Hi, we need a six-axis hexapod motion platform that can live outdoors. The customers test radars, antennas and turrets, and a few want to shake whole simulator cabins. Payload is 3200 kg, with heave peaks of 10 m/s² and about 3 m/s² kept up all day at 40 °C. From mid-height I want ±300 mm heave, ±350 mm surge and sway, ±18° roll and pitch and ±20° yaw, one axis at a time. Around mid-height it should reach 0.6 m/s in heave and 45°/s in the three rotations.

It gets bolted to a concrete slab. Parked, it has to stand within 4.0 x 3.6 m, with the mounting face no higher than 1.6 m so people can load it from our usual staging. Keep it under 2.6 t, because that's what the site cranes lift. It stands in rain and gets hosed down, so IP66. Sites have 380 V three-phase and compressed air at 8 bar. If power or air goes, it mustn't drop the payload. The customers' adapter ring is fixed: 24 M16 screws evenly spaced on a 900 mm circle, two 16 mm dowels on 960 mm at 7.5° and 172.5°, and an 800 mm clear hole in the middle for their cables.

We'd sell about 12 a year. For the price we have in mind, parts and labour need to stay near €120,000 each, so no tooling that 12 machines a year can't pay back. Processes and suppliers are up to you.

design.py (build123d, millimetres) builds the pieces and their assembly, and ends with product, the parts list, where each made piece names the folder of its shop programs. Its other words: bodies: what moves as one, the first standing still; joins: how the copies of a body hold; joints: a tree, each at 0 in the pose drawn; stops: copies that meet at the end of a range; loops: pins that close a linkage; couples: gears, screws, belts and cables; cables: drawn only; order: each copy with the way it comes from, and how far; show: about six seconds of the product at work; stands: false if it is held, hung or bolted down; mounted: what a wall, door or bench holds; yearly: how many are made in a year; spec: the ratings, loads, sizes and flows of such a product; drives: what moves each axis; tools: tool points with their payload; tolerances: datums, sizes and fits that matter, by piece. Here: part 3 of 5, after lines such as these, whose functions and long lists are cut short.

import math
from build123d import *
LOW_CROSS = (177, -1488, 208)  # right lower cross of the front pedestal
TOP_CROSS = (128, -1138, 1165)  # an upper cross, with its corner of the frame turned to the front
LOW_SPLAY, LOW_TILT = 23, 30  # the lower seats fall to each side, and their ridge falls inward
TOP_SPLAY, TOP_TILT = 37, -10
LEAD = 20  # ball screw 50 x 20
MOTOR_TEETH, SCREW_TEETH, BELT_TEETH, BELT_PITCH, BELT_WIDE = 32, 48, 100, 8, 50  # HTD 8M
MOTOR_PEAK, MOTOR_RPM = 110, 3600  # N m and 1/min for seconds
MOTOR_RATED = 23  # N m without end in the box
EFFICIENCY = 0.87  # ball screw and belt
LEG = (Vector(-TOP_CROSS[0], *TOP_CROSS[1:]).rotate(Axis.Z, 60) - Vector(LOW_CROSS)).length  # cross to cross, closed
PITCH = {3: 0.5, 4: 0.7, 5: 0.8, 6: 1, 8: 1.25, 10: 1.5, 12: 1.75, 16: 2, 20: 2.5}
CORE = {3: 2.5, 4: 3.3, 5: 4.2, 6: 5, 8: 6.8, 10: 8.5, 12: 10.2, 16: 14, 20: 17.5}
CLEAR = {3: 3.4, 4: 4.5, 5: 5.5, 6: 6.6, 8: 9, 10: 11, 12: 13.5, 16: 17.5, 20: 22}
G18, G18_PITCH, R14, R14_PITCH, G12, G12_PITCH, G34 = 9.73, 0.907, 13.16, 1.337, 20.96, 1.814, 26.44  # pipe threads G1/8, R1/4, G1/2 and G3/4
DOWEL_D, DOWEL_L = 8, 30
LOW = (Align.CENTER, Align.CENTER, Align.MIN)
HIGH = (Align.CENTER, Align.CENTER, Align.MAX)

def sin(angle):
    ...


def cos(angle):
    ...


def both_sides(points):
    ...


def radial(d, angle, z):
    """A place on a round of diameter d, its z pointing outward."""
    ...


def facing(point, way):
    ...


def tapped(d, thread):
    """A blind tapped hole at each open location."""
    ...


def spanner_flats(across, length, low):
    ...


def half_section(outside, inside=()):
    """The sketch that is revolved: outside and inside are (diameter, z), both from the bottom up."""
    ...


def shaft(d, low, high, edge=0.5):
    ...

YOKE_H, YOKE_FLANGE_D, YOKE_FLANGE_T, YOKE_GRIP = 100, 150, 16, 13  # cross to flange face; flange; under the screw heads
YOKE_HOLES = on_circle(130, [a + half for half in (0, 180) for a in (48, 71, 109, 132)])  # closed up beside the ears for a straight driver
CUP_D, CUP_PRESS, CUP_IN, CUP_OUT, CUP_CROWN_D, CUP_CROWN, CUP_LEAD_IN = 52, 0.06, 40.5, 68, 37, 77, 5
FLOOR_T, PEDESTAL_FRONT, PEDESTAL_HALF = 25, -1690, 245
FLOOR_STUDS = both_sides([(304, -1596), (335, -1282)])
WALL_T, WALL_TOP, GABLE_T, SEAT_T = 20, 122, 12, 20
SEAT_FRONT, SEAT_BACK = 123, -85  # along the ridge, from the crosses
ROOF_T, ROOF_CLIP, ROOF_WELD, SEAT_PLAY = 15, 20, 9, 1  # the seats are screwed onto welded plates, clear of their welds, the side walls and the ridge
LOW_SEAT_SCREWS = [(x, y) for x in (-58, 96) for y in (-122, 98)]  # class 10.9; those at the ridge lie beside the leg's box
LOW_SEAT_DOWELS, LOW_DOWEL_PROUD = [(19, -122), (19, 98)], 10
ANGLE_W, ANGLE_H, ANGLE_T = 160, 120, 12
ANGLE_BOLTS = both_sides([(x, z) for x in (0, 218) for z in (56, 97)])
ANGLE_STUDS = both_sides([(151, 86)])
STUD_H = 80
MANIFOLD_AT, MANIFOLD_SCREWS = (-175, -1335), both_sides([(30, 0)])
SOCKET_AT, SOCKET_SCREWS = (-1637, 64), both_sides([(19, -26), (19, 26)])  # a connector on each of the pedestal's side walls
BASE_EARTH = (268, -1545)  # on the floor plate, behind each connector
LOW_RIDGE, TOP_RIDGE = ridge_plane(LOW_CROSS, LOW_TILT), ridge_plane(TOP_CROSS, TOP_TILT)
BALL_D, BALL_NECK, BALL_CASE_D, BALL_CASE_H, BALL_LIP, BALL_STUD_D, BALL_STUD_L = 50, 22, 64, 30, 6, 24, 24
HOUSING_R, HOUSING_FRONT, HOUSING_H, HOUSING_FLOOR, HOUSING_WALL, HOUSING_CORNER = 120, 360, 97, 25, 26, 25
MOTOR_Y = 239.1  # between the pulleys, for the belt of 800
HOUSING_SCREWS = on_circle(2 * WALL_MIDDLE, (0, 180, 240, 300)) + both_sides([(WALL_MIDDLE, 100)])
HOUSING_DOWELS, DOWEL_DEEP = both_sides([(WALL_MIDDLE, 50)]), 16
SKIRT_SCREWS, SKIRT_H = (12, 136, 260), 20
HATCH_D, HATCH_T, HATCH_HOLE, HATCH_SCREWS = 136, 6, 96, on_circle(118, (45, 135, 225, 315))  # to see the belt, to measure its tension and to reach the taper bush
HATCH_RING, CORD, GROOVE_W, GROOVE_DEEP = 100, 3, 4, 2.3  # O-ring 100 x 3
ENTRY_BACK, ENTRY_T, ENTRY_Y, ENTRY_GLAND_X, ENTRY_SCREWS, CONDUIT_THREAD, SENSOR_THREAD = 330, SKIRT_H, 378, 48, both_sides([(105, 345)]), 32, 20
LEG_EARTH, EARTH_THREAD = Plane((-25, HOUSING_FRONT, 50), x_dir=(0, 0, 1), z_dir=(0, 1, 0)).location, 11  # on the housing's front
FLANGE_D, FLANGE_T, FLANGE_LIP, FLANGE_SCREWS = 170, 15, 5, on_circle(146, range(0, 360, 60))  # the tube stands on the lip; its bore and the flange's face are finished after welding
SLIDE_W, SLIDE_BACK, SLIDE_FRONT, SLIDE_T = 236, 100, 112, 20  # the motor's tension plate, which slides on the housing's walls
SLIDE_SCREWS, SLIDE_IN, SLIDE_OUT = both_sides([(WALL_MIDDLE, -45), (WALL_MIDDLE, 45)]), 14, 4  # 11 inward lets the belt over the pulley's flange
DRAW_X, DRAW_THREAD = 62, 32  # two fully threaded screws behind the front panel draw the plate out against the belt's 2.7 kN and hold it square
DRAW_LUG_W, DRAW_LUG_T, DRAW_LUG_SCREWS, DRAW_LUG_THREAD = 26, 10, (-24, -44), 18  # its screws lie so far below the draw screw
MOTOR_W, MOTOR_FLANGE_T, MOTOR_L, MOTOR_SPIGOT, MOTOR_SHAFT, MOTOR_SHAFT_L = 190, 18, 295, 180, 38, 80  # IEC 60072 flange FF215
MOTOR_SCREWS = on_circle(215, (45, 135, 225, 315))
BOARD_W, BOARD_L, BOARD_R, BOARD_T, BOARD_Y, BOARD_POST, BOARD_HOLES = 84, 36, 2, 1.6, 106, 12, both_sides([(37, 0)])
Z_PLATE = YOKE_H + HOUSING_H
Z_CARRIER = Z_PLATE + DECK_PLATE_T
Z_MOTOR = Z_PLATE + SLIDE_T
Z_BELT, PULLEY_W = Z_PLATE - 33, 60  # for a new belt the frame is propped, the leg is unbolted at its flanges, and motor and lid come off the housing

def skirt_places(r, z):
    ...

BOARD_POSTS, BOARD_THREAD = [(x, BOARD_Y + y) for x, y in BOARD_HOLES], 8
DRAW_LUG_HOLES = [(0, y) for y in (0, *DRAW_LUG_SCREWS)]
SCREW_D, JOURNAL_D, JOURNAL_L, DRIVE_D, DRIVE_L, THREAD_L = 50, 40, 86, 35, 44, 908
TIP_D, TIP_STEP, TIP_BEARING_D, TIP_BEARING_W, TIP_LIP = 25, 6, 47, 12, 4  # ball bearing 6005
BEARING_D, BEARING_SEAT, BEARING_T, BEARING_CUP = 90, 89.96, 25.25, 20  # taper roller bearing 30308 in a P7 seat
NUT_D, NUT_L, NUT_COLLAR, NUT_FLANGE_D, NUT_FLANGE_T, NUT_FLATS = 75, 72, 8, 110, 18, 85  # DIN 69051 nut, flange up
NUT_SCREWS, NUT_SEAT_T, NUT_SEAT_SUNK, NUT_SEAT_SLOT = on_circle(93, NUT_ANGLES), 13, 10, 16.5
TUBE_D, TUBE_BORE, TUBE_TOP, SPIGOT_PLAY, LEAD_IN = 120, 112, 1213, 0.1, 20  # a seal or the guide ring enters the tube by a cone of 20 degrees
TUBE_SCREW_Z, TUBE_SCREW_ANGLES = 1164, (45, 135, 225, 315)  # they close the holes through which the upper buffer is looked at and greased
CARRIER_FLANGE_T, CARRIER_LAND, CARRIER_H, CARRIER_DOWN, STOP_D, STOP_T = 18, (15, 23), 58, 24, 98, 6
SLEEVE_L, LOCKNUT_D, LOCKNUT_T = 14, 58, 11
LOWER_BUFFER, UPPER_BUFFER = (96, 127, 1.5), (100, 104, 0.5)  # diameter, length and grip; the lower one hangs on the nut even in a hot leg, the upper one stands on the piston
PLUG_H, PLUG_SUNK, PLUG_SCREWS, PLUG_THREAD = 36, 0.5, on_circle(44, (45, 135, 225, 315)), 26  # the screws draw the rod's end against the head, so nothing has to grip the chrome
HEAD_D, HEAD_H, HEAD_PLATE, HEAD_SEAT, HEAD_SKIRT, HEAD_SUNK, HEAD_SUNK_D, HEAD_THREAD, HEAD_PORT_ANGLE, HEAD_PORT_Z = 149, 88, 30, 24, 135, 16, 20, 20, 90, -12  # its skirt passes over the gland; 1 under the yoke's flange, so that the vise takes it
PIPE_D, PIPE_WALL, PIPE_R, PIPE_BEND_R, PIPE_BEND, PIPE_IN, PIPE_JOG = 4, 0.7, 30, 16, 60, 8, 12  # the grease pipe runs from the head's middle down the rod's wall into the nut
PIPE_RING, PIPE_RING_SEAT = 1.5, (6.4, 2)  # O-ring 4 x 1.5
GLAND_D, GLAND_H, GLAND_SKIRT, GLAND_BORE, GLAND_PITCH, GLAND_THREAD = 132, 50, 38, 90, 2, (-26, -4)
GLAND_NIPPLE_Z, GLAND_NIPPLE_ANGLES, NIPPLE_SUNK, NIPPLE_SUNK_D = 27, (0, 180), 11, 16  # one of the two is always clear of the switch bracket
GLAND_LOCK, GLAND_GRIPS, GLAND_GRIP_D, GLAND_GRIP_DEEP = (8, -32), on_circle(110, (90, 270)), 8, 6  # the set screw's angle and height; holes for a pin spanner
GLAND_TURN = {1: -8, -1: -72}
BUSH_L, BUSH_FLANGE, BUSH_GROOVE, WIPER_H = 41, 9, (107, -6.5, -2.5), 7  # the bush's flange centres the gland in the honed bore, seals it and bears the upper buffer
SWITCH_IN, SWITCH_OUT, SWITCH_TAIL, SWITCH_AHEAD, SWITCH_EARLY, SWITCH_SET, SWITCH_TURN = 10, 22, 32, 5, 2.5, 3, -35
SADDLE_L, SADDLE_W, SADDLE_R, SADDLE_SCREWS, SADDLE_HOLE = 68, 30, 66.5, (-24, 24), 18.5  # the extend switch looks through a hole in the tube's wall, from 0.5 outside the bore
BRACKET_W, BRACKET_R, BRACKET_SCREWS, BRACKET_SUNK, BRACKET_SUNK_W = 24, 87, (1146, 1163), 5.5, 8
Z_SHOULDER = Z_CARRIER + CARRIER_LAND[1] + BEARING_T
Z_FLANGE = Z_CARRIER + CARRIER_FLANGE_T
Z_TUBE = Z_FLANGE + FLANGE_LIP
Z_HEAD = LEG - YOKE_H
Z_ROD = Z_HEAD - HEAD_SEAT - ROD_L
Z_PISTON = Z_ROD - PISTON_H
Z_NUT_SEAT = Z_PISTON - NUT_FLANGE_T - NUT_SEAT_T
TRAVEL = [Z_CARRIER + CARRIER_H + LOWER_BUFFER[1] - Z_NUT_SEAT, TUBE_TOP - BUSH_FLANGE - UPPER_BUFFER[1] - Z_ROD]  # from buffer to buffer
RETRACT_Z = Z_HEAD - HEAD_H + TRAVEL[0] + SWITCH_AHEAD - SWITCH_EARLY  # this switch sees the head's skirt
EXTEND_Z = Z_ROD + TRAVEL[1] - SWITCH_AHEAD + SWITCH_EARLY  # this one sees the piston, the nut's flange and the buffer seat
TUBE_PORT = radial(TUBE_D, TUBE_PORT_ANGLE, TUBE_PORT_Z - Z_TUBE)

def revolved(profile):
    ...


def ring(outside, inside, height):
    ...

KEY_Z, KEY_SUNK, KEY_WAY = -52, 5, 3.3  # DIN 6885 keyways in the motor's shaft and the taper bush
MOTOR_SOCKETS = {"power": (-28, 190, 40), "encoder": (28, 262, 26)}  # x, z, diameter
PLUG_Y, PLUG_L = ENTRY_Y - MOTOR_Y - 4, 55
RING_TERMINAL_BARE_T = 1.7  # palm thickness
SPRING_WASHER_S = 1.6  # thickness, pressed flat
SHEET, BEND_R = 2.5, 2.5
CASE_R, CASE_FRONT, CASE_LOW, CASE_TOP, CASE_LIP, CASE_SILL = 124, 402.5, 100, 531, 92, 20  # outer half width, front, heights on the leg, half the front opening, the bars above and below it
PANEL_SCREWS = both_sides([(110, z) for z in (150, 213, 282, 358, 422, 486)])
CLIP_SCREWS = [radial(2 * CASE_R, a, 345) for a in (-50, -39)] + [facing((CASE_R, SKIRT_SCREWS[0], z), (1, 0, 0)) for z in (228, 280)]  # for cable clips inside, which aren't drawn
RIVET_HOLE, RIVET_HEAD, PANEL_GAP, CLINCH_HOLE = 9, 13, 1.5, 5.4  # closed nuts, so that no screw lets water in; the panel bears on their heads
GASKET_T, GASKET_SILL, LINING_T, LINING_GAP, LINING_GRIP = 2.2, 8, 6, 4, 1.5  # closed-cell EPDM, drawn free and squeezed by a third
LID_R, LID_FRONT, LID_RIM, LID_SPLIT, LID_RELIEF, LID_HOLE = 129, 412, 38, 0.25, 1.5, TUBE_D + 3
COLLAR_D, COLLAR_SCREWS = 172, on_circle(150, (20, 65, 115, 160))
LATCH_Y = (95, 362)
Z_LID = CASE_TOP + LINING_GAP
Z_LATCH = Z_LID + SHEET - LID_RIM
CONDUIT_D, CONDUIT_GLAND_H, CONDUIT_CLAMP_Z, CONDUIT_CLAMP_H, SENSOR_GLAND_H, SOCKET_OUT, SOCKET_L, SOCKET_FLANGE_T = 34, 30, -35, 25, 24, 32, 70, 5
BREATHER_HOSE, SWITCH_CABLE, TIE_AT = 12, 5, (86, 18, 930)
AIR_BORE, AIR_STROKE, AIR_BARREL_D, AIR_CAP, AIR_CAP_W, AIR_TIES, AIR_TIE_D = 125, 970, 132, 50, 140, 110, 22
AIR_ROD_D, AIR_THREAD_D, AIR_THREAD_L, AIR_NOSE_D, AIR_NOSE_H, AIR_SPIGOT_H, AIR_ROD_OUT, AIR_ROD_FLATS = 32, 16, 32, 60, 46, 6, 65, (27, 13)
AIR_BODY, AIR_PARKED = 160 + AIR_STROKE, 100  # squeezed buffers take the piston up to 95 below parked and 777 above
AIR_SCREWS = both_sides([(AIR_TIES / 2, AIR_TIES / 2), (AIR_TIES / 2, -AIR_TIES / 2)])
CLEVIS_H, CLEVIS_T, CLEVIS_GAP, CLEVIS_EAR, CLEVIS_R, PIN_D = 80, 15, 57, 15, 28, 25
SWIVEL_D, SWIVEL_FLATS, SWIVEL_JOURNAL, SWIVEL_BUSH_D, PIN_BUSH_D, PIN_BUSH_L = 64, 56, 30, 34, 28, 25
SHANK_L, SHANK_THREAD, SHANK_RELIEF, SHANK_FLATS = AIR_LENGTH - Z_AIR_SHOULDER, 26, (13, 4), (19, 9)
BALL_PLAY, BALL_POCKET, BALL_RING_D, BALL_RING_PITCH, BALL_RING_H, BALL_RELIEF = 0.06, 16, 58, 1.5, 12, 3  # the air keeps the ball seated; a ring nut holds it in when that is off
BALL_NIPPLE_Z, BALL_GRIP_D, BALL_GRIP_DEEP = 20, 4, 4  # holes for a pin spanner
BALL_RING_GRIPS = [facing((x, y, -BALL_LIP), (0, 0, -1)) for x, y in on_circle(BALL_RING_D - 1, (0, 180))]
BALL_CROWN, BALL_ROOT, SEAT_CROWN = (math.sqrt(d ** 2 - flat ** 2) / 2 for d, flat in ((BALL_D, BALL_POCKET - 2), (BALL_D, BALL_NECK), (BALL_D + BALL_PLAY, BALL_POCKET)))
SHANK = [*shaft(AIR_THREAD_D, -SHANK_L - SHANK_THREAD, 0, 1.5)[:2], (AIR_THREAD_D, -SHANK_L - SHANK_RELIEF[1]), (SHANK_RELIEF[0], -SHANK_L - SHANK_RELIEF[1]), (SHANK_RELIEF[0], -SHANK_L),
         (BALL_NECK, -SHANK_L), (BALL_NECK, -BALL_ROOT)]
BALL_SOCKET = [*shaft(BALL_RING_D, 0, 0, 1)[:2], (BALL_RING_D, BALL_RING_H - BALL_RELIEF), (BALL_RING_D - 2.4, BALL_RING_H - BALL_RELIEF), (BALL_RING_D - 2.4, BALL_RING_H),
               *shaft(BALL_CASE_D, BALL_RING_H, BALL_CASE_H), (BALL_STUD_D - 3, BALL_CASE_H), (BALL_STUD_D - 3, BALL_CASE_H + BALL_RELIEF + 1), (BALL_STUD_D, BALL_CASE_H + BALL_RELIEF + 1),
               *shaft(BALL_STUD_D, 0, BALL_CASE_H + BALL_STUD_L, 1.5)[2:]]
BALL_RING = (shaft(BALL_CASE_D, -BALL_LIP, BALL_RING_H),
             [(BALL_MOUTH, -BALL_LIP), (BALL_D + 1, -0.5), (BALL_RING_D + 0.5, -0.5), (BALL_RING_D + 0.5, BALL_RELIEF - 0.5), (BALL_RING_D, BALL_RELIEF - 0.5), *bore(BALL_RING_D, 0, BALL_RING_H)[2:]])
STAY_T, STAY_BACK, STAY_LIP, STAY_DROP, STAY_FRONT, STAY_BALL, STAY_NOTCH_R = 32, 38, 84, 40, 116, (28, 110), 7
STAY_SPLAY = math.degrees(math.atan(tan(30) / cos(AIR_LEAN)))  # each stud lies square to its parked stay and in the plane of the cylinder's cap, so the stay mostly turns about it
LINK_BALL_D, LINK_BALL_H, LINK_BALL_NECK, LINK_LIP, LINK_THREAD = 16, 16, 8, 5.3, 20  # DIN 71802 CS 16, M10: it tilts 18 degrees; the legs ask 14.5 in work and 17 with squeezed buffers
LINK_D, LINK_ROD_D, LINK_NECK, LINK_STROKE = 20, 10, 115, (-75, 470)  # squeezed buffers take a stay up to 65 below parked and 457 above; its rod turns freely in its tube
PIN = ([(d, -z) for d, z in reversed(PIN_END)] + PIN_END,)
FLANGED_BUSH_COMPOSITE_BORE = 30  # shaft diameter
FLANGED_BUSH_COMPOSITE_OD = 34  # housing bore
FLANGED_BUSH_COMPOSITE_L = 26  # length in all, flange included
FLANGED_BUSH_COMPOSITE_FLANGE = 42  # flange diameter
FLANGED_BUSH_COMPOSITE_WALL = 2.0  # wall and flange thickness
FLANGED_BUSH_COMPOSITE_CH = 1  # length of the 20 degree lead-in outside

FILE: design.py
def make_flanged_bush_composite_bush():
    lead = FLANGED_BUSH_COMPOSITE_CH * math.tan(math.radians(20))
    with BuildPart() as bush:
        with Locations((0, 0, FLANGED_BUSH_COMPOSITE_WALL - FLANGED_BUSH_COMPOSITE_L)):
            Cylinder(FLANGED_BUSH_COMPOSITE_OD / 2, FLANGED_BUSH_COMPOSITE_L, align=(Align.CENTER, Align.CENTER, Align.MIN))
        chamfer(bush.edges().filter_by(GeomType.CIRCLE).sort_by(Axis.Z)[0], FLANGED_BUSH_COMPOSITE_CH, lead, reference=bush.faces().filter_by(GeomType.CYLINDER)[0])
        Cylinder(FLANGED_BUSH_COMPOSITE_FLANGE / 2, FLANGED_BUSH_COMPOSITE_WALL, align=(Align.CENTER, Align.CENTER, Align.MIN))
        Cylinder(FLANGED_BUSH_COMPOSITE_BORE / 2, 3 * FLANGED_BUSH_COMPOSITE_L, mode=Mode.SUBTRACT)
        fillet(bush.edges().filter_by(GeomType.CIRCLE).group_by(Axis.Z)[-1].sort_by(SortBy.RADIUS)[0], 0.9 * FLANGED_BUSH_COMPOSITE_WALL)  # the bend
        with Locations((0, -FLANGED_BUSH_COMPOSITE_FLANGE / 2, 0)):
            Box(0.1 + 0.008 * FLANGED_BUSH_COMPOSITE_OD, FLANGED_BUSH_COMPOSITE_FLANGE, 3 * FLANGED_BUSH_COMPOSITE_L, mode=Mode.SUBTRACT)  # the joint
    return bush.part


def make_pin_bush():
    return ring(PIN_BUSH_D, PIN_D, PIN_BUSH_L)


def make_clevis_pin():
    return revolved(PIN)


def make_air_cylinder_caps():
    """Both caps and their four tie rods, the rear face on z = 0 and the ports to -y."""
    with BuildPart() as caps:
        for z in (0, AIR_BODY - AIR_CAP):
            with BuildSketch(Plane.XY.offset(z)):
                RectangleRounded(AIR_CAP_W, AIR_CAP_W, 15)
            extrude(amount=AIR_CAP)
        with Locations(*[(x, y, AIR_CAP) for x, y in AIR_SCREWS]):
            Cylinder(AIR_TIE_D / 2, AIR_BODY - 2 * AIR_CAP, align=LOW)
        with Locations((0, 0, AIR_CAP)):
            Cylinder(AIR_BARREL_D / 2, AIR_BODY - 2 * AIR_CAP, align=LOW, mode=Mode.SUBTRACT)
        with Locations((0, 0, AIR_BODY)):
            Cone(AIR_NOSE_D / 2, AIR_NOSE_D / 2 - 4, AIR_NOSE_H, align=LOW)
        Cylinder(AIR_NOSE_D / 2, AIR_SPIGOT_H, align=HIGH)
        with Locations((0, 0, AIR_BODY + AIR_NOSE_H)):
            Hole(AIR_ROD_D / 2 + 0.04, 2 * AIR_CAP)
        with Locations((0, 0, AIR_CAP)):
            Cylinder(20, AIR_CAP - 10, align=HIGH, mode=Mode.SUBTRACT)  # the cushion's room
        with Locations((0, 0, AIR_BODY - 12)):
            Cylinder(20, AIR_CAP, align=HIGH, mode=Mode.SUBTRACT)
        with Locations(*[(x, y, AIR_BODY) for x, y in AIR_SCREWS], *[facing((x, y, 0), (0, 0, -1)) for x, y in AIR_SCREWS]):
            Hole(12 / 2, 22)
        for z in (AIR_CAP / 2, AIR_BODY - AIR_CAP / 2):
            with Locations(radial(AIR_CAP_W, 270, z)):
                Hole(G12 / 2, 14)
                Hole(14 / 2, AIR_CAP_W / 2)
            with Locations(facing((-26, -AIR_CAP_W / 2, z), (0, -1, 0))):
                Cylinder(7, 2, align=LOW)  # cushion needle
    return caps.part


def make_air_cylinder_barrel():
    return revolved(([(AIR_BARREL_D, AIR_CAP), (AIR_BARREL_D, AIR_BODY - AIR_CAP)], [(AIR_BORE, AIR_CAP), (AIR_BORE, AIR_BODY - AIR_CAP)]))


def make_air_cylinder_rod():
    """Drawn fully in, in the caps' coordinates."""
    piston, shoulder = AIR_BODY - AIR_CAP - AIR_STROKE, AIR_BODY + AIR_ROD_OUT
    with BuildPart() as rod:
        revolve(half_section([(AIR_BORE - 0.1, AIR_CAP), (AIR_BORE - 0.1, piston), (AIR_ROD_D, piston), *shaft(AIR_ROD_D, 0, shoulder, 1)[2:]]), Axis.Z)
        with Locations((0, 0, shoulder)):
            tapped(AIR_THREAD_D, AIR_THREAD_L)
        spanner_flats(*AIR_ROD_FLATS, shoulder - AIR_ROD_FLATS[1])
    return rod.part


def make_ball_socket():
    with BuildPart() as socket:
        revolve(half_section(BALL_SOCKET), Axis.Z)
        Sphere((BALL_D + BALL_PLAY) / 2, mode=Mode.SUBTRACT)
        Cylinder(BALL_POCKET / 2, BALL_D / 2 + 1, align=LOW, mode=Mode.SUBTRACT)  # a store of grease
        with Locations(radial(BALL_CASE_D, 180, BALL_NIPPLE_Z)):
            Hole(CORE[6] / 2, BALL_CASE_D / 2)
            Hole(6 / 2, 8)
        with Locations(radial(BALL_CASE_D, 0, BALL_NIPPLE_Z)):
            Hole(BALL_GRIP_D / 2, BALL_GRIP_DEEP)
    return socket.part


def make_ball_ring():
    with BuildPart() as ring_nut:
        revolve(half_section(*BALL_RING), Axis.Z)
        with Locations(*BALL_RING_GRIPS):
            Hole(BALL_GRIP_D / 2, BALL_GRIP_DEEP - 1)
    return ring_nut.part


def make_ball_shank():
    with BuildPart() as shank:
        Sphere(BALL_D / 2)
        split(bisect_by=Plane.XY.offset(BALL_CROWN), keep=Keep.BOTTOM)
        revolve(half_section([*SHANK[:-1], (BALL_NECK, 0)]), Axis.Z)
        spanner_flats(*SHANK_FLATS, -SHANK_L)
    return shank.part


def horn(y):
    """The face of the link block's right horn, from which a stud points into the notch."""
    return STAY_BALL[0] + (LINK_BALL_H + (y - STAY_BALL[1]) * sin(STAY_SPLAY)) / cos(STAY_SPLAY), y


STAY_NOTCH = [horn(STAY_LIP), horn(STAY_FRONT)]
STAY_STUDS = [facing((side * STAY_BALL[0], STAY_BALL[1], STAY_T / 2), (-side * cos(STAY_SPLAY), sin(STAY_SPLAY), 0)) * Pos(0, 0, -LINK_BALL_H) for side in (1, -1)]
STAY_SCREWS, STAY_THREAD, STAY_SEAT = both_sides([(AIR_TIES / 2, AIR_TIES / 2)]), LINK_THREAD + 3, AIR_CAP_W / 2 + 0.5


def link_block_outline():
    right = [STAY_NOTCH[0], STAY_NOTCH[1], (AIR_CAP_W / 2, STAY_FRONT), (AIR_CAP_W / 2, STAY_BACK)]
    with BuildSketch() as outline:
        Polygon(*reversed(right), *[(-x, y) for x, y in right], align=None)
        fillet([v for v in outline.vertices() if abs(v.Y - STAY_LIP) < 0.01], STAY_NOTCH_R)
    return outline.sketch


def make_link_block():
    with BuildPart() as block:
        extrude(link_block_outline(), STAY_T)
        with Locations((0, STAY_SEAT, 0)):
            Box(AIR_CAP_W, STAY_LIP - STAY_SEAT, STAY_DROP, align=(Align.CENTER, Align.MIN, Align.MAX))
        with Locations(*STAY_SCREWS):
            Hole(CLEAR[12] / 2)
        with Locations(*STAY_STUDS):
            tapped(10, STAY_THREAD)
    return block.part


def make_ball_stud():
    with BuildPart() as stud:
        Cylinder(10 / 2, LINK_THREAD, align=HIGH)
        with BuildSketch():
            RegularPolygon(13 / 2, 6, major_radius=False)
        extrude(amount=5)
        Cylinder(LINK_BALL_NECK / 2, LINK_BALL_H, align=LOW)
        with Locations((0, 0, LINK_BALL_H)):
            Sphere(LINK_BALL_D / 2)
    return stud.part


def link_eye():
    """A ball socket about the origin, open to -z, with its shank along x. Its snap ring is drawn as its lip."""
    with BuildPart() as eye:
        Sphere(LINK_BALL_D / 2 + 4)
        with Locations(radial(0, 0, 0)):
            Cylinder(7, 35, align=LOW)
        with Locations((0, 0, -LINK_LIP)):
            Cylinder(LINK_BALL_D / 2 + 4.5, 20, align=HIGH, mode=Mode.SUBTRACT)
        Sphere(LINK_BALL_D / 2 + 0.03, mode=Mode.SUBTRACT)
    return eye.part


def make_link_tube():
    far = LINK_LENGTH - LINK_NECK
    with BuildPart() as link:
        add(link_eye())
        for d, start, end, mode in ((LINK_ROD_D, 30, LINK_NECK, Mode.ADD), (LINK_D, LINK_NECK, far, Mode.ADD), (LINK_D + 6, LINK_LENGTH / 2 - 75, LINK_LENGTH / 2 + 75, Mode.ADD),
                                    (LINK_D - 4, far - 20 - LINK_STROKE[1] - 15 + LINK_STROKE[0], far - 20, Mode.SUBTRACT), (LINK_ROD_D + 0.08, far - 20, far, Mode.SUBTRACT)):
            with Locations(radial(2 * start, 0, 0)):
                Cylinder(d / 2, end - start, align=LOW, mode=mode)
    return link.part


def make_link_rod():
    piston = LINK_NECK + 20 + LINK_STROKE[1]
    with BuildPart() as rod:
        add(link_eye())
        for d, start, end in ((LINK_ROD_D, 30, piston), (LINK_D - 4.1, piston, piston + 15)):
            with Locations(radial(2 * start, 0, 0)):
                Cylinder(d / 2, end - start, align=LOW)
    return rod.part


def elbow(thread, across, high, tail, tube):
    """A swivelling push-in elbow on z = 0 whose tube leads to +x."""
    with BuildPart() as fitting:
        Cylinder(thread / 2, 0.4 * thread + 3, align=HIGH)
        with BuildSketch():
            RegularPolygon(across / 2, 6, major_radius=False)
        extrude(amount=6)
        Cylinder(across / 2 - 1, high + across / 2 - 1, align=LOW)
        with Locations(radial(0, 0, high)):
            Cylinder(across / 2 - 1.5, tail, align=LOW)
            Cylinder(tube / 2, tail, align=LOW, mode=Mode.SUBTRACT)
        with Locations((0, 0, high)):
            Cylinder(tube / 2 - 1, 2 * high, align=HIGH, mode=Mode.SUBTRACT)
    return fitting.part


AIR_HOSE, GREASE_HOSE = 16, 8
AIR_ELBOW, GREASE_ELBOW, BREATHER_ELBOW = (G12, 28, 28, 36, AIR_HOSE), (G18, 16, 18, 24, GREASE_HOSE), (R14, 20, 16, 28, BREATHER_HOSE)
GREASE_TURN, BREATHER_PROUD = 90, 4.6  # the breather's taper thread stands so far out of the tube, and ends within its wall
MANIFOLD, MANIFOLD_PORT_X, MANIFOLD_PORT_Z = (80, 40, 44), 13, 24


def make_air_elbow():
    return elbow(*AIR_ELBOW)


def make_grease_elbow():
    return elbow(*GREASE_ELBOW)


def make_breather_elbow():
    return elbow(*BREATHER_ELBOW)


def make_silencer():
    """A hood covers the filter, and air comes in under its rim."""
    with BuildPart() as silencer:
        Cylinder(G12 / 2, 10, align=HIGH)
        with BuildSketch():
            RegularPolygon(24 / 2, 6, major_radius=False)
        extrude(amount=7)
        revolve(half_section([(22, 7), (22, 22), (32, 22), (32, 9), (35, 9), (35, 22), (29, 25)]), Axis.Z)
        with Locations((0, 0, 20)):
            Cylinder(7, 30, align=HIGH, mode=Mode.SUBTRACT)
        with Locations(*[radial(0, a, 15) for a in (0, 90)]):
            Cylinder(4, 26, mode=Mode.SUBTRACT)
    return silencer.part


def make_air_manifold():
    """Its ports all meet: G3/4 on top for its own hose from the receiver, a push-in port for the cylinder and two for the ring main."""
    with BuildPart() as block:
        Box(*MANIFOLD, align=LOW)
        with Locations(*MANIFOLD_SCREWS):
            Hole(CLEAR[6] / 2)
        with Locations(*[facing((x * MANIFOLD_PORT_X, 0, MANIFOLD_PORT_Z), (0, y, 0)) for x, y in ((-1, 1), (1, 1), (1, -1))]):
            Cylinder(AIR_HOSE / 2 + 4, MANIFOLD[1] / 2 + 15, align=LOW)
            Cylinder(AIR_HOSE / 2, MANIFOLD[1], align=LOW, mode=Mode.SUBTRACT)
        with Locations((0, 0, MANIFOLD[2])):
            Hole(G34 / 2, 11)
            Hole(22 / 2, MANIFOLD[2] - MANIFOLD_PORT_Z + 6)
    return block.part


def make_grease_nipple():
    with BuildPart() as nipple:
        Cylinder(3, 5.5, align=HIGH)
        with BuildSketch():
            RegularPolygon(7 / 2, 6, major_radius=False)
        extrude(amount=3)
        revolve(half_section([(5, 3), (4.8, 5), (6.5, 7), (6.5, 8), (4, 10)]), Axis.Z)
    return nipple.part


# ---------------------------------------------------------------- standard fasteners
# Every thread but the earth screws' goes in with locking compound, which also seals those that run through a wall; it isn't drawn
def cap_screw(d, length):
    """ISO 4762"""
    head, key = {3: (5.5, 2.5), 4: (7, 3), 5: (8.5, 4), 6: (10, 5), 8: (13, 6), 10: (16, 8), 12: (18, 10)}[d]
    with BuildPart() as screw:
        revolve(half_section([(d - 1.2, -length), (d, 0.6 - length), (d, 0), (head, 0), (head, 0.9 * d), (head - 0.2 * d, d)]), Axis.Z)
        with BuildSketch(Plane.XY.offset(d)):
            RegularPolygon(key / 2, 6, major_radius=False)
        extrude(amount=-0.55 * d, mode=Mode.SUBTRACT)
    return screw.part


def hex_screw(d, length):
    """ISO 4017, threaded up to its head"""
    across, high = {8: (13, 5.3)}[d]
    with BuildPart() as screw:
        with BuildSketch():
            RegularPolygon(across / 2, 6, major_radius=False)
        extrude(amount=high)
        add(stud(d, length))
    return screw.part


def button_screw(d, length):
    """ISO 7380"""
    head, high, key = {4: (7.6, 2.2, 2.5), 6: (10.5, 3.3, 4)}[d]
    with BuildPart() as screw:
        revolve(half_section([(d - 1, -length), (d, 0.5 - length), (d, 0), (head, 0), (head, 0.15 * high), (0.82 * head, 0.62 * high), (0.5 * head, high)]), Axis.Z)
        with BuildSketch(Plane.XY.offset(high)):
            RegularPolygon(key / 2, 6, major_radius=False)
        extrude(amount=-0.6 * high, mode=Mode.SUBTRACT)
    return screw.part


def set_screw(d, length):
    """ISO 4026"""
    with BuildPart() as screw:
        revolve(half_section([(d - 1.2, -length), (d, 0.6 - length), (d, 0)]), Axis.Z)
        with BuildSketch():
            RegularPolygon(d / 4, 6, major_radius=False)
        extrude(amount=-0.4 * length, mode=Mode.SUBTRACT)
    return screw.part


def flange_bolt(d, length):
    """DIN 6921"""
    flange, edge, across, high = 35, 2.4, 21, 14.4
    with BuildPart() as bolt:
        revolve(half_section([(d - PITCH[d], -length), (d, PITCH[d] / 2 - length), (d, 0), (flange, 0), (flange, edge), (across, 2.3 * edge)]), Axis.Z)
        with BuildSketch():
            RegularPolygon(across / 2, 6, major_radius=False)
        extrude(amount=high)
    return bolt.part


def stud(d, length):
    return revolved(([(d - 1.2, -length), (d, 0.6 - length), (d, 0)],))


def dowel(d, length):
    """ISO 2338"""
    return revolved((shaft(d, 0, length, d / 10),))


def nut(d, across, high, flange=0):
    with BuildPart() as hexagon:
        with BuildSketch():
            RegularPolygon(across / 2, 6, major_radius=False)
        extrude(amount=high)
        if flange:
            revolve(half_section([(flange, 0), (flange, 3), (across, 6)]), Axis.Z)
        Hole(d / 2)
    return hexagon.part


# ---------------------------------------------------------------- where each copy stands, on which body, and how it gets there
PLACES, BODIES, JOINS, JOINTS, LOOPS, COUPLES, DRIVES, STOPS, CABLES, ORDER = {}, {"base": []}, [], [], [], [], [], [], [], []
UP, DOWN, FLIP, HALF_TURN = (0, 0, 1), (0, 0, -1), Rot(180, 0, 0), Rot(0, 0, 180)
PEDESTALS, CORNERS = [Rot(0, 0, a) for a in (0, 120, 240)], [Rot(0, 0, a) for a in (60, 180, 300)]
SIDES = {1: "Right", -1: "Left"}


def point(place, at=(0, 0, 0)):
    return list((place * Pos(at)).position)


def way(place, along=UP):
    return list(Vector(point(place, along)) - place.position)


def frame(origin, x, z):
    return Plane(origin, x_dir=x, z_dir=z).location


def at_height(place, points, z):
    return [place * Pos(x, y, z) for x, y in points]


def copy_of(body, piece, place, **joins):
    PLACES.setdefault(piece, []).append(place)
    name = f"{piece}-{len(PLACES[piece])}"
    BODIES.setdefault(body, []).append(name)
    JOINS.extend([name, other, how] for how, others in joins.items() for other in others)
    return name


def put(steps, names, place, along=UP, travel=60):
    """A step of the order: the copies come from along, in the coordinates of place. A list of moves is a path."""
    if not steps:
        steps.append({"put": names})
    elif isinstance(along, list):
        steps.append({"put": names, "path": [way(place, move) for move in along]})
    else:
        steps.append({"put": names, "from": way(place, along), "travel": travel})


def fit(steps, body, piece, place, along=UP, travel=60, **joins):
    name = copy_of(body, piece, place, **joins)
    put(steps, [name], place, along, travel)
    return name


def fasten(steps, body, piece, places, travel=60, along=UP, **joins):
    """Fasteners, in one step for each way that they come from."""
    names, by_way = [copy_of(body, piece, place, **joins) for place in places], {}
    for name, place in zip(names, places):
        by_way.setdefault(tuple(round(v, 6) for v in way(place, along)), []).append(name)
    steps.extend({"put": together, "from": list(comes_from), "travel": travel} for comes_from, together in by_way.items())
    return names


def bring(steps, name, group, place, along=UP, travel=60):
    """A group that was built aside."""
    first = not steps
    steps.append({"group": name, "steps": group})
    put([] if first else steps, [f"@{name}"], place, along, travel)
    if first:
        steps.append({"put": [f"@{name}"]})


def joint(name, kind, on, moves, place, along=UP, **more):
    JOINTS.append({"name": name, "type": kind, "on": on, "moves": moves, "at": point(place), "axis": way(place, along), **more})


def cable(d, finish, *stations):
    """Each station is a body, a place, a point in its coordinates and, where it matters, the way on from there."""
    points = [Vector(point(place, at)) for _, place, at, *_ in stations]
    ways = [way(place, heading[0]) if heading else list((points[i + 1] - points[i - 1]).normalized()) for i, (_, place, _, *heading) in enumerate(stations)]
    CABLES.append({"d": d, "finish": finish, "through": [[station[0], list(p), w] for station, p, w in zip(stations, points, ways)]})


def low_seat(side):
    """A lower cross with its fixed yoke: x along the ridge, z away from the seat."""
    return LOW_RIDGE.location * frame((side * LOW_CROSS[0], 0, 0), (0, 0, side), (side * sin(LOW_SPLAY), cos(LOW_SPLAY), 0))


def on_low_seat(turn, side, points, z=0):
    return at_height(turn * low_seat(side), [(side * x, y) for x, y in points], z - YOKE_H)


def top_seat(side):
    return TOP_RIDGE.location * frame((side * TOP_CROSS[0], 0, 0), (0, 0, -side), (side * sin(TOP_SPLAY), -cos(TOP_SPLAY), 0))


def bolted_yoke(steps, body, place):
    yoke = fit(steps, body, "Yoke", place)
    fasten(steps, body, "Yoke screw", at_height(place, YOKE_HOLES, YOKE_GRIP - YOKE_H), 35)
    return yoke


def cardan(name, on, moves, yoke, other, swing, sense):
    """One pin of a cross, which swings both ways from straight. The range counts from parked; sense is 1 where the cross moves and -1 where the yoke does."""
    arm = Vector(way(other, (1, 0, 0)))
    parked = sense * math.degrees(math.atan(arm.dot(Vector(way(yoke))) / arm.dot(Vector(way(yoke, (0, 1, 0))))))
    joint(name, "hinge", on, moves, yoke, (1, 0, 0), range=[round(-swing - parked), round(swing - parked)])


def earth(steps, body, place):
    fit(steps, body, "Earth terminal", place, travel=20)
    fit(steps, body, "Spring washer", place * Pos(0, 0, RING_TERMINAL_BARE_T), travel=20)
    fit(steps, body, "Earth screw", place * Pos(0, 0, RING_TERMINAL_BARE_T + SPRING_WASHER_S), travel=20)


def build_cardan(cross, *halves):
    """Closes a joint on the bench. Each half is a group's name and steps, and the body, copy and place of its yoke.
    The bare cross is tilted into the empty eyes of one yoke and then the other, where it touches nothing until the cups are pressed in; the tilting is one step."""
    (*_, place), (*_, other) = halves
    x, y = Vector(way(place, (1, 0, 0))), Vector(way(other, (1, 0, 0)))
    z = x.cross(y) * math.copysign(1, x.cross(y).dot(Vector(way(place))))
    steps = [{"group": name, "steps": group} for name, group, *_ in halves]
    steps.append({"put": [*[f"@{name}" for name, *_ in halves], copy_of(cross, "Cardan cross", frame(place.position, x, z))]})
    for *_, body, yoke, at in halves:
        for angle in (0, 180):
            fit(steps, body, "Needle cup", at * radial(0, angle, 0), press=[yoke])
            fit(steps, body, "Cup circlip", at * radial(2 * CUP_OUT, angle, 0), travel=20)
            fit(steps, body, "Cup cap", at * radial(0, angle, 0), travel=20, press=[yoke])
    return steps


def build_pedestal(n, turn):
    steps, across = [], turn * Plane.YZ.location
    floor = fit(steps, "base", "Floor plate", turn)
    front = fit(steps, "base", "Front wall", turn * Plane.XZ.offset(-PEDESTAL_FRONT - WALL_T).location, (0, 1, 0), 110, weld=[floor])
    walls = [fit(steps, "base", piece, across * Pos(0, 0, x), (0, 1, 0), 220, weld=[floor, front])
             for piece, x in (("Pedestal rib", -GABLE_T / 2), ("Side wall", PEDESTAL_HALF - GABLE_T), ("Side wall", -PEDESTAL_HALF))]
    gables = [fit(steps, "base", piece, turn * LOW_RIDGE.offset(z).location, (0, 1, 0), 200, weld=seams)
              for piece, z, seams in (("Front gable", SEAT_FRONT, [front, *walls]), ("Rear gable", SEAT_BACK - GABLE_T, [floor, walls[0]]))]
    roofs = [fit(steps, "base", "Pedestal roof", turn * low_seat(side) * Pos(0, 0, -YOKE_H - SEAT_T - ROOF_T / 2) * Rot(0, 90 - side * 90, 0) * Pos(0, 0, -ROOF_T / 2), (0, 0, side), weld=gables)
             for side in SIDES]
    bring(ORDER, f"pedestal {n}", steps, turn, UP, 100)
    for side, plate in zip(SIDES, roofs):
        fasten(ORDER, "base", "Dowel", on_low_seat(turn, side, LOW_SEAT_DOWELS, LOW_DOWEL_PROUD - SEAT_T - DOWEL_L), 40, press=[plate])
    for place in at_height(turn, both_sides([BASE_EARTH]), FLOOR_T):
        earth(ORDER, "base", place * Rot(0, 0, -90))
    return floor


def anchor(turn):
    foot = turn * Pos(0, PEDESTAL_FRONT, 0) * HALF_TURN
    fit(ORDER, "base", "Angle foot", foot, (0, 1, 0))
    fasten(ORDER, "base", "Flange bolt", [foot * facing((x, ANGLE_T, z), (0, 1, 0)) for x, z in ANGLE_BOLTS])
    seats = at_height(turn, FLOOR_STUDS, FLOOR_T) + at_height(foot, ANGLE_STUDS, ANGLE_T)
    studs = fasten(ORDER, "base", "Anchor stud", [place * Pos(0, 0, STUD_H - place.position.Z) for place in seats], 100)  # they run on into the concrete, where they are bonded
    fasten(ORDER, "base", "Anchor nut", seats, 80)
    return studs

def build_screw_and_rod(n, leg, rod):
    steps, guide, on, screw, tip = [], [], f"rod {n}", f"screw {n}", f"tip {n}"
    base, shoulder = rod * Pos(0, 0, Z_PISTON), leg * Pos(0, 0, Z_SHOULDER)
    piston = fit(steps, on, "Piston", base)
    fit(steps, on, "Guide ring", base * Pos(0, 0, 0.1), DOWN, press=[piston])  # slit, it grips by its own spring, and the nut's flange traps it
    ball_screw, ball_nut = copy_of(screw, "Ball screw", shoulder), copy_of(on, "Ball nut", base)
    put(steps, [ball_screw, ball_nut], leg, DOWN, 850)
    fit(steps, on, "Buffer seat", rod * Pos(0, 0, Z_NUT_SEAT), DOWN, 300)
    fasten(steps, on, "Nut screw", [place * FLIP for place in at_height(rod, NUT_SCREWS, Z_NUT_SEAT + NUT_SEAT_SUNK)], 50)
    lower_buffer = fit(steps, on, "Lower buffer", rod * Pos(0, 0, Z_NUT_SEAT - LOWER_BUFFER[1]), DOWN, 300, press=[ball_nut])
    journal = Pos(0, 0, Z_SHOULDER + THREAD_L + TIP_STEP)
    bush = fit(guide, tip, "Tip bush", rod * journal * Pos(0, 0, -TIP_LIP))
    put(guide, [copy_of(screw, "Tip bearing inner", leg * journal, press=[ball_screw]), copy_of(tip, "Tip bearing outer", rod * journal, snap=[bush])], leg, DOWN, 30)
    bring(steps, f"tip guide {n}", guide, leg)
    fit(steps, screw, "Shaft circlip", leg * journal * Pos(0, 0, TIP_BEARING_W), travel=20)
    fit(steps, on, "Grease pipe", base * Pos(0, 0, NUT_COLLAR - PIPE_IN), travel=800, glue=[piston, ball_nut])
    tube = fit(steps, on, "Rod", rod * Pos(0, 0, Z_ROD), travel=950)
    fit(steps, on, "Rod plug", rod * Pos(0, 0, Z_HEAD - HEAD_SEAT - PLUG_SUNK))
    upper_buffer = fit(steps, on, "Upper buffer", rod * Pos(0, 0, Z_ROD), travel=950, press=[tube])
    joint(tip, "slide", on, tip, leg * journal, range=[-TRAVEL[1], -TRAVEL[0]], holds_by="load")
    LOOPS.append({"between": [screw, tip], "at": point(leg * journal, (0, 0, TIP_BEARING_W / 2)), "axis": way(leg)})
    return steps, ball_screw, ball_nut, lower_buffer, upper_buffer


def build_belt_stage(steps, n, leg, ball_screw):
    on, screw, rotor, floor, axis = f"leg {n}", f"screw {n}", f"rotor {n}", leg * Pos(0, 0, YOKE_H), leg * Pos(0, MOTOR_Y, 0)
    wheel, lower, driving, bushed = [], [], [], []
    big = fit(wheel, screw, "Screw pulley", leg * Pos(0, 0, Z_BELT))
    fit(wheel, screw, "Clamping set", leg * Pos(0, 0, Z_SHOULDER - JOURNAL_L - 0.25), DOWN, 70, press=[big, ball_screw])  # it goes on loose, and its own screws spread it
    bring(steps, f"screw pulley {n}", wheel, leg, DOWN, 70)
    belt = copy_of(on, "Belt", leg * Pos(0, 0, Z_BELT))
    steps.append({"put": [belt], "in_place": "wound"})  # endless: it hangs slack on the screw's pulley until the motor's drops into it
    housing = fit(lower, on, "Transmission housing", floor)
    fasten(lower, on, "Dowel", at_height(floor, HOUSING_DOWELS, HOUSING_H - DOWEL_DEEP), 30, press=[housing])
    yoke = bolted_yoke(lower, on, leg * FLIP)
    bring(steps, f"housing {n}", lower, leg, DOWN, 100)
    fasten(steps, on, "Housing screw", at_height(leg, HOUSING_SCREWS, Z_CARRIER))

    flange = axis * Pos(0, 0, Z_MOTOR)
    motor = [copy_of(rotor if part == "rotor" else on, f"Motor {part}", flange) for part in ("stator", "rotor", "housing", "brake", "encoder")]
    put(driving, motor, leg)
    fit(driving, on, "Tension plate", axis * Pos(0, 0, Z_PLATE), DOWN, 100)
    fasten(driving, on, "Motor screw", at_height(flange, MOTOR_SCREWS, MOTOR_FLANGE_T))
    fit(driving, rotor, "Motor key", flange * radial(MOTOR_SHAFT - 2 * KEY_SUNK, 0, KEY_Z), travel=20)
    small = fit(bushed, rotor, "Motor pulley", axis * Pos(0, 0, Z_BELT))
    fit(bushed, rotor, "Taper bush", axis * Pos(0, 0, Z_BELT), DOWN, press=[small, motor[1]])  # it slips onto the shaft loose, and closes as its own screws pull it into the pulley
    bring(driving, f"motor pulley {n}", bushed, leg, DOWN, 70)
    bring(steps, f"motor {n}", driving, leg, [(0, -SLIDE_IN, 0), (0, 0, 120)])
    for side in SIDES:
        drawn, lug = [], leg * frame((side * DRAW_X, HOUSING_FRONT, Z_PLATE + SLIDE_T / 2), (-1, 0, 0), (0, 1, 0))
        fit(drawn, on, "Tension lug", lug)
        fit(drawn, on, "Draw screw", lug * Pos(0, 0, DRAW_LUG_T))
        fit(drawn, on, "Draw nut", lug * Pos(0, 0, MOTOR_Y + SLIDE_FRONT - HOUSING_FRONT), DOWN, 40)
        bring(steps, f"tension lug {n} {SIDES[side].lower()}", drawn, lug, UP, 50)
        fasten(steps, on, "Lug screw", at_height(lug, DRAW_LUG_HOLES[1:], DRAW_LUG_T), 40)
    fasten(steps, on, "Washer", at_height(axis, SLIDE_SCREWS, Z_MOTOR), 20)
    fasten(steps, on, "Housing screw", at_height(axis, SLIDE_SCREWS, Z_MOTOR + 2))
    earth(steps, on, floor * LEG_EARTH)
    joint(screw, "hinge", on, screw, leg * Pos(0, 0, Z_SHOULDER))
    joint(rotor, "hinge", on, rotor, flange)
    COUPLES.append({"follows": rotor, "drive": screw, "between": [small, big], "belt": belt})
    return motor, yoke


def build_actuator(n, side, leg, rod, upper):
    """upper is the leg's frame turned so that x faces up, where the switches sit."""
    steps, on, screw, head = [], f"leg {n}", f"screw {n}", rod * Pos(0, 0, Z_HEAD)
    joint(on, "turn-slide", on, f"rod {n}", leg * Pos(0, 0, TUBE_TOP), range={"slide": TRAVEL, "turn": [-ROD_TWIST, ROD_TWIST]})
    seat = leg * Pos(0, 0, Z_CARRIER)
    carrier = fit(steps, on, "Bearing carrier", seat)
    for place in (seat * Pos(0, 0, CARRIER_LAND[1]), seat * Pos(0, 0, CARRIER_LAND[0]) * FLIP):
        put(steps, [copy_of(on, "Thrust bearing cup", place, press=[carrier]), copy_of(screw, "Thrust bearing cone", place)], place)
    stop = fit(steps, on, "Stop ring", seat * Pos(0, 0, CARRIER_H - STOP_T), press=[carrier])
    fit(steps, on, "Shaft seal", seat * Pos(0, 0, 1 - CARRIER_DOWN), DOWN, press=[carrier])
    inner, ball_screw, ball_nut, lower_buffer, upper_buffer = build_screw_and_rod(n, leg, rod)
    bring(steps, f"screw and rod {n}", inner, leg, UP, 200)
    JOINS.extend([cone, ball_screw, "press"] for cone in BODIES[screw] if "cone" in cone)
    sleeve = leg * Pos(0, 0, Z_CARRIER + CARRIER_LAND[0] - BEARING_T - SLEEVE_L)
    fit(steps, screw, "Seal sleeve", sleeve, DOWN, 100)
    fit(steps, screw, "Lock nut", sleeve * Pos(0, 0, -LOCKNUT_T), DOWN, 80)
    fit(steps, on, "Housing lid", leg * Pos(0, 0, Z_PLATE), DOWN, 100)

    welded = []
    tube = fit(welded, on, "Leg tube", upper * Pos(0, 0, Z_TUBE))
    fit(welded, on, "Tube flange", leg * Pos(0, 0, Z_FLANGE), DOWN, weld=[tube])
    bring(steps, f"tube {n}", welded, leg, UP, 1150)
    fasten(steps, on, "Flange screw", at_height(leg, FLANGE_SCREWS, Z_FLANGE + FLANGE_T))
    sealed, ringed, top = [], [], upper * Pos(0, 0, TUBE_TOP) * Rot(0, 0, GLAND_TURN[side])
    gland = fit(sealed, on, "Gland", top)
    guide = []
    bush = fit(guide, on, "Rod bush", top, press=[gland])
    fit(guide, on, "Gland O-ring", top * Pos(0, 0, sum(BUSH_GROOVE[1:]) / 2), DOWN, 20)
    bring(sealed, f"rod bush {n}", guide, leg, DOWN, 100)
    fit(sealed, on, "Rod wiper", top * Pos(0, 0, GLAND_H - WIPER_H - 1), press=[gland])
    fasten(sealed, on, "Grease nipple", [top * radial(GLAND_D - 2 * NIPPLE_SUNK, a, GLAND_NIPPLE_Z) for a in GLAND_NIPPLE_ANGLES], 30)
    bring(steps, f"gland {n}", sealed, leg, UP, 220)
    fit(steps, on, "Gland screw", top * radial(GLAND_D, *GLAND_LOCK), travel=20)
    fasten(steps, on, "Tube screw", [upper * radial(TUBE_D, a, TUBE_SCREW_Z) for a in TUBE_SCREW_ANGLES], 30)
    fit(ringed, f"rod {n}", "Rod head", head)
    fit(ringed, f"rod {n}", "Pipe O-ring", head * Pos(0, 0, PIPE_RING_SEAT[1] / 2 - HEAD_SEAT), DOWN)
    bring(steps, f"rod head {n}", ringed, leg, UP, 80)
    fasten(steps, f"rod {n}", "Head screw", at_height(head, PLUG_SCREWS, -HEAD_SUNK))

    motor, yoke = build_belt_stage(steps, n, leg, ball_screw)
    STOPS.extend({"joint": f"leg {n}.slide", "at": end, "between": pair} for end, pair in zip(TRAVEL, ([lower_buffer, stop], [upper_buffer, bush])))
    COUPLES.insert(-1, {"follows": screw, "drive": f"leg {n}.slide", "ratio": -360 / LEAD, "between": [ball_screw, ball_nut], "unit": True})
    thrust = 2 * math.pi * SCREW_TEETH / MOTOR_TEETH * EFFICIENCY * 1000 / LEAD  # newtons for each N m of the motor
    # The platform's accelerations are peaks, about the neutral pose: the hardest asks 24 kN, and 88 N m with the rotor's inertia; a steady heave may have 3.5 m/s2.
    # The rated thrust is that of the motor in its box, and the top speed is for seconds. The controller takes the motion back at 125 C in a winding or 65 C in a box, and parks at 140 C or 70 C.
    DRIVES.append({"joint": f"leg {n}.slide", "by": motor[:2], "rated": round(MOTOR_RATED * thrust, -2), "peak": round(MOTOR_PEAK * thrust, -2),
                   "speed": round(MOTOR_RPM / 60 * MOTOR_TEETH / SCREW_TEETH * LEAD, -1), "brake": True})
    return steps, yoke


def build_weather_box(steps, on, leg):
    fasten(steps, on, "Board post", at_height(leg, BOARD_POSTS, Z_CARRIER), 20)
    fit(steps, on, "Switch board", leg * Pos(0, BOARD_Y, Z_CARRIER + BOARD_POST))
    fasten(steps, on, "Board screw", at_height(leg, BOARD_POSTS, Z_CARRIER + BOARD_POST + BOARD_T), 20)
    for kind, (x, z, d) in MOTOR_SOCKETS.items():
        fit(steps, on, f"{kind.capitalize()} plug", leg * Pos(x, MOTOR_Y + PLUG_Y, Z_MOTOR + z - d / 2 - 10), DOWN, 20, snap=[name for name in BODIES[on] if "Motor housing" in name])  # its ring locks with a quarter turn
    hatch, sealed = leg * Pos(0, MOTOR_Y, YOKE_H) * FLIP, []
    fit(sealed, on, "Hatch", hatch)
    fit(sealed, on, "Hatch O-ring", hatch * Pos(0, 0, GROOVE_DEEP / 2), DOWN, 20)
    bring(steps, f"hatch of {on}", sealed, hatch)
    fasten(steps, on, "Cover screw", at_height(hatch, HATCH_SCREWS, HATCH_T), 30)
    fasten(steps, on, "Breather", [hatch * Pos(0, 0, HATCH_T)], 20)
    entry = fit(steps, on, "Entry plate", leg * Pos(0, 0, Z_ENTRY), DOWN)
    fasten(steps, on, "Entry screw", [place * FLIP for place in at_height(leg, ENTRY_SCREWS, Z_ENTRY)], 40)
    fasten(steps, on, "Conduit gland", [leg * Pos(0, ENTRY_Y, Z_ENTRY) * FLIP], 20)
    fit(steps, on, "Conduit clamp", leg * Pos(0, ENTRY_Y, CONDUIT_CLAMP_Z), DOWN)
    fasten(steps, on, "Sensor gland", [place * FLIP for place in at_height(leg, both_sides([(ENTRY_GLAND_X, ENTRY_Y)]), Z_ENTRY)], 20)
    fit(steps, on, "Skirt gasket", leg * Pos(0, 0, YOKE_H), DOWN, 200, glue=[entry, *[name for name in BODIES[on] if "Transmission housing" in name]])

    shell, panel, lip = [], [], leg * Plane.XZ.offset(-CASE_FRONT).location
    case = fit(shell, on, "Motor case", leg)
    fasten(shell, on, "Rivet nut", [place * FLIP for place in at_height(lip, PANEL_SCREWS, 0)] + [leg * place for place in CLIP_SCREWS], 30, crimp=[case])
    fasten(shell, on, "Panel screw", [leg * place * Pos(0, 0, PANEL_GAP) for place in CLIP_SCREWS], 25)
    bring(steps, f"case of {on}", shell, leg, UP, 1300)  # a bead of sealant closes the entry plate's seam, the flanges of tube and yokes and the upper seats; it isn't drawn
    fasten(steps, on, "Skirt screw", [leg * place for place in skirt_places(CASE_R, YOKE_H + SKIRT_H / 2)], 30)
    front = lip * Pos(0, 0, -PANEL_GAP - SHEET)
    sheet = fit(panel, on, "Front panel", front)
    fit(panel, on, "Panel gasket", front * Pos(0, 0, SHEET), glue=[sheet])
    bring(steps, f"panel of {on}", panel, front, DOWN)
    fasten(steps, on, "Panel screw", [place * FLIP for place in at_height(front, PANEL_SCREWS, 0)], 20)
    top, lift_off, lid, nose = leg * Pos(0, 0, Z_LID), [(0, 0, LID_RIM + 10), (0, 200, 0)], [], []
    walls = [leg * frame((side * CASE_R, y, Z_LATCH), UP, (side, 0, 0)) for side in SIDES for y in LATCH_Y] + [leg * radial(2 * CASE_R, 270, Z_LATCH)]
    cover = fit(lid, on, "Case lid", top)
    half = fit(nose, on, "Nose lid", top * HALF_TURN)
    rim = fit(nose, on, "Nose rim", top * HALF_TURN, DOWN, weld=[half])
    fasten(lid, on, "Catch", walls[:-1], weld=[cover])
    fit(nose, on, "Catch", walls[-1], weld=[rim])
    for group, place, under, lining in ((lid, top, cover, "Lid lining"), (nose, top * HALF_TURN, half, "Nose lining")):
        fasten(group, on, "Clinch nut", [at * FLIP for at in at_height(place, COLLAR_SCREWS, 0)], 20, press=[under])  # the sheet flows into an undercut of its shank
        fit(group, on, lining, place * Pos(0, 0, -LINING_T), DOWN, glue=[under])
    bring(steps, f"lid of {on}", lid, leg, lift_off)
    bring(steps, f"nose of {on}", nose, leg * HALF_TURN, lift_off)
    for turn in (Location(), HALF_TURN):
        fit(steps, on, "Tube collar", top * turn * Pos(0, 0, SHEET), (1, 0, 0), 100)
    for side in SIDES:
        screws = [copy_of(on, "Collar screw", place) for place in at_height(top, [(x, side * y) for x, y in COLLAR_SCREWS], 2 * SHEET)]
        put(steps, screws, leg, [(0, 0, 20), (0, side * 200, 0)])
    for place in walls:
        fit(steps, on, "Latch", place, [(6, 0, 0), (0, 0, 40)], weld=[case])  # welded on before the case is painted, and only shut here


def build_leg(n, turn, side, corner):
    foot, head = turn * low_seat(side), corner * top_seat(-side)
    axis, ridge = (head.position - foot.position).normalized(), Vector(way(turn * LOW_RIDGE.location))
    leg = frame(foot.position, ridge.cross(axis), axis)
    rod = frame(foot.position, axis.cross(Vector(way(corner * TOP_RIDGE.location))), axis)
    upper, end = leg if side > 0 else leg * HALF_TURN, rod * Pos(0, 0, LEG)
    on, low_cross, top_cross = f"leg {n}", f"lower cross {n}", f"upper cross {n}"

    cardan(f"leg {n} foot swing", "base", low_cross, foot, leg, FOOT_SWING, 1)
    cardan(f"leg {n} foot tilt", low_cross, on, leg, foot, FOOT_SWING, -1)
    steps, leg_yoke = build_actuator(n, side, leg, rod, upper)
    cardan(f"leg {n} head tilt", f"rod {n}", top_cross, end, head, HEAD_SWING, 1)
    if n == 1:
        cardan("leg 1 head swing", top_cross, "platform", head, end, HEAD_SWING, -1)
    else:
        LOOPS.extend({"between": [top_cross, "platform"], "at": point(head, (x, 0, 0)), "axis": way(head, (1, 0, 0))} for x in (-CUP_D, CUP_D))  # one for each needle cup

    build_weather_box(steps, on, leg)
    side_up, saddle = upper * radial(0, 0, 0), upper * radial(0, 0, EXTEND_Z)
    fit(steps, on, "Switch bracket", side_up)
    fasten(steps, on, "Bracket screw", at_height(side_up, [(x, 0) for x in BRACKET_SCREWS], BRACKET_R - BRACKET_SUNK), 30)
    fit(steps, on, "Saddle gasket", saddle, travel=20)
    fit(steps, on, "Switch saddle", saddle, travel=20)
    fasten(steps, on, "Saddle screw", at_height(saddle, [(x, 0) for x in SADDLE_SCREWS], SADDLE_R), 20)
    switches = [side_up * Pos(RETRACT_Z, 0, BRACKET_R), saddle * Pos(0, 0, SADDLE_R) * Rot(0, 0, SWITCH_TURN)]
    fasten(steps, on, "Proximity switch", switches, 20)
    vent = upper * Pos(0, 0, Z_TUBE) * TUBE_PORT * Pos(0, 0, BREATHER_PROUD) * Rot(0, 0, 180)
    greased = rod * radial(HEAD_D, HEAD_PORT_ANGLE, Z_HEAD + HEAD_PORT_Z) * Rot(0, 0, side * GREASE_TURN)
    fasten(steps, on, "Breather elbow", [vent], 20)
    fit(steps, on, "Cable tie", upper * Pos(TIE_AT[0], side * TIE_AT[1], TIE_AT[2]) * Rot(90, 0, 0), (1, 0, 0))
    fasten(steps, f"rod {n}", "Grease elbow", [greased], 20)
    rod_yoke, seated, footed = bolted_yoke(steps, f"rod {n}", end), [], []
    fit(seated, "platform", f"{SIDES[-side]} top seat", head * Pos(0, 0, -YOKE_H))
    fit(footed, "base", f"{SIDES[side]} pedestal seat", foot * Pos(0, 0, -YOKE_H))
    top_yoke, foot_yoke = bolted_yoke(seated, "platform", head), bolted_yoke(footed, "base", foot)
    steps = build_cardan(top_cross, (f"actuator {n}", steps, f"rod {n}", rod_yoke, end), (f"top seat {n}", seated, "platform", top_yoke, head))
    steps = build_cardan(low_cross, (f"pedestal seat {n}", footed, "base", foot_yoke, foot), (f"jointed actuator {n}", steps, on, leg_yoke, leg))

    past_neighbour = Vector(way(leg, (1, 0, 0))).cross(Vector(way(corner, (-1, 0, 0)))).normalized()
    off_dowels, over_gable = way(foot, (0, 0, LOW_DOWEL_PROUD + 0.5)), way(turn * LOW_RIDGE.location, (0, SEAT_T - LOW_DOWEL_PROUD + 2, ROOF_WELD - 1))
    bring(ORDER, f"whole leg {n}", steps, Location(), [off_dowels, over_gable, tuple(past_neighbour * math.copysign(300, past_neighbour.Z))])
    fasten(ORDER, "base", "Pedestal screw", on_low_seat(turn, side, [(x, y) for x, y in LOW_SEAT_SCREWS if y < 0]), 45)
    eaves = [copy_of("base", "Pedestal screw", place) for place in on_low_seat(turn, side, [(x, y) for x, y in LOW_SEAT_SCREWS if y > 0])]
    put(ORDER, eaves, foot, [(0, 0, 100), (0, 300, 100)])  # these have 165 mm for the driver, and open sky while the crane leans the leg 25 degrees towards the ridge
    socket = turn * frame((side * PEDESTAL_HALF, *SOCKET_AT), (0, -1, 0), (side, 0, 0))
    fit(ORDER, "base", "Base connector", socket, travel=20)
    fasten(ORDER, "base", "Connector screw", at_height(socket, SOCKET_SCREWS, SOCKET_FLANGE_T), 80)
    return leg, upper, switches, vent, greased, head
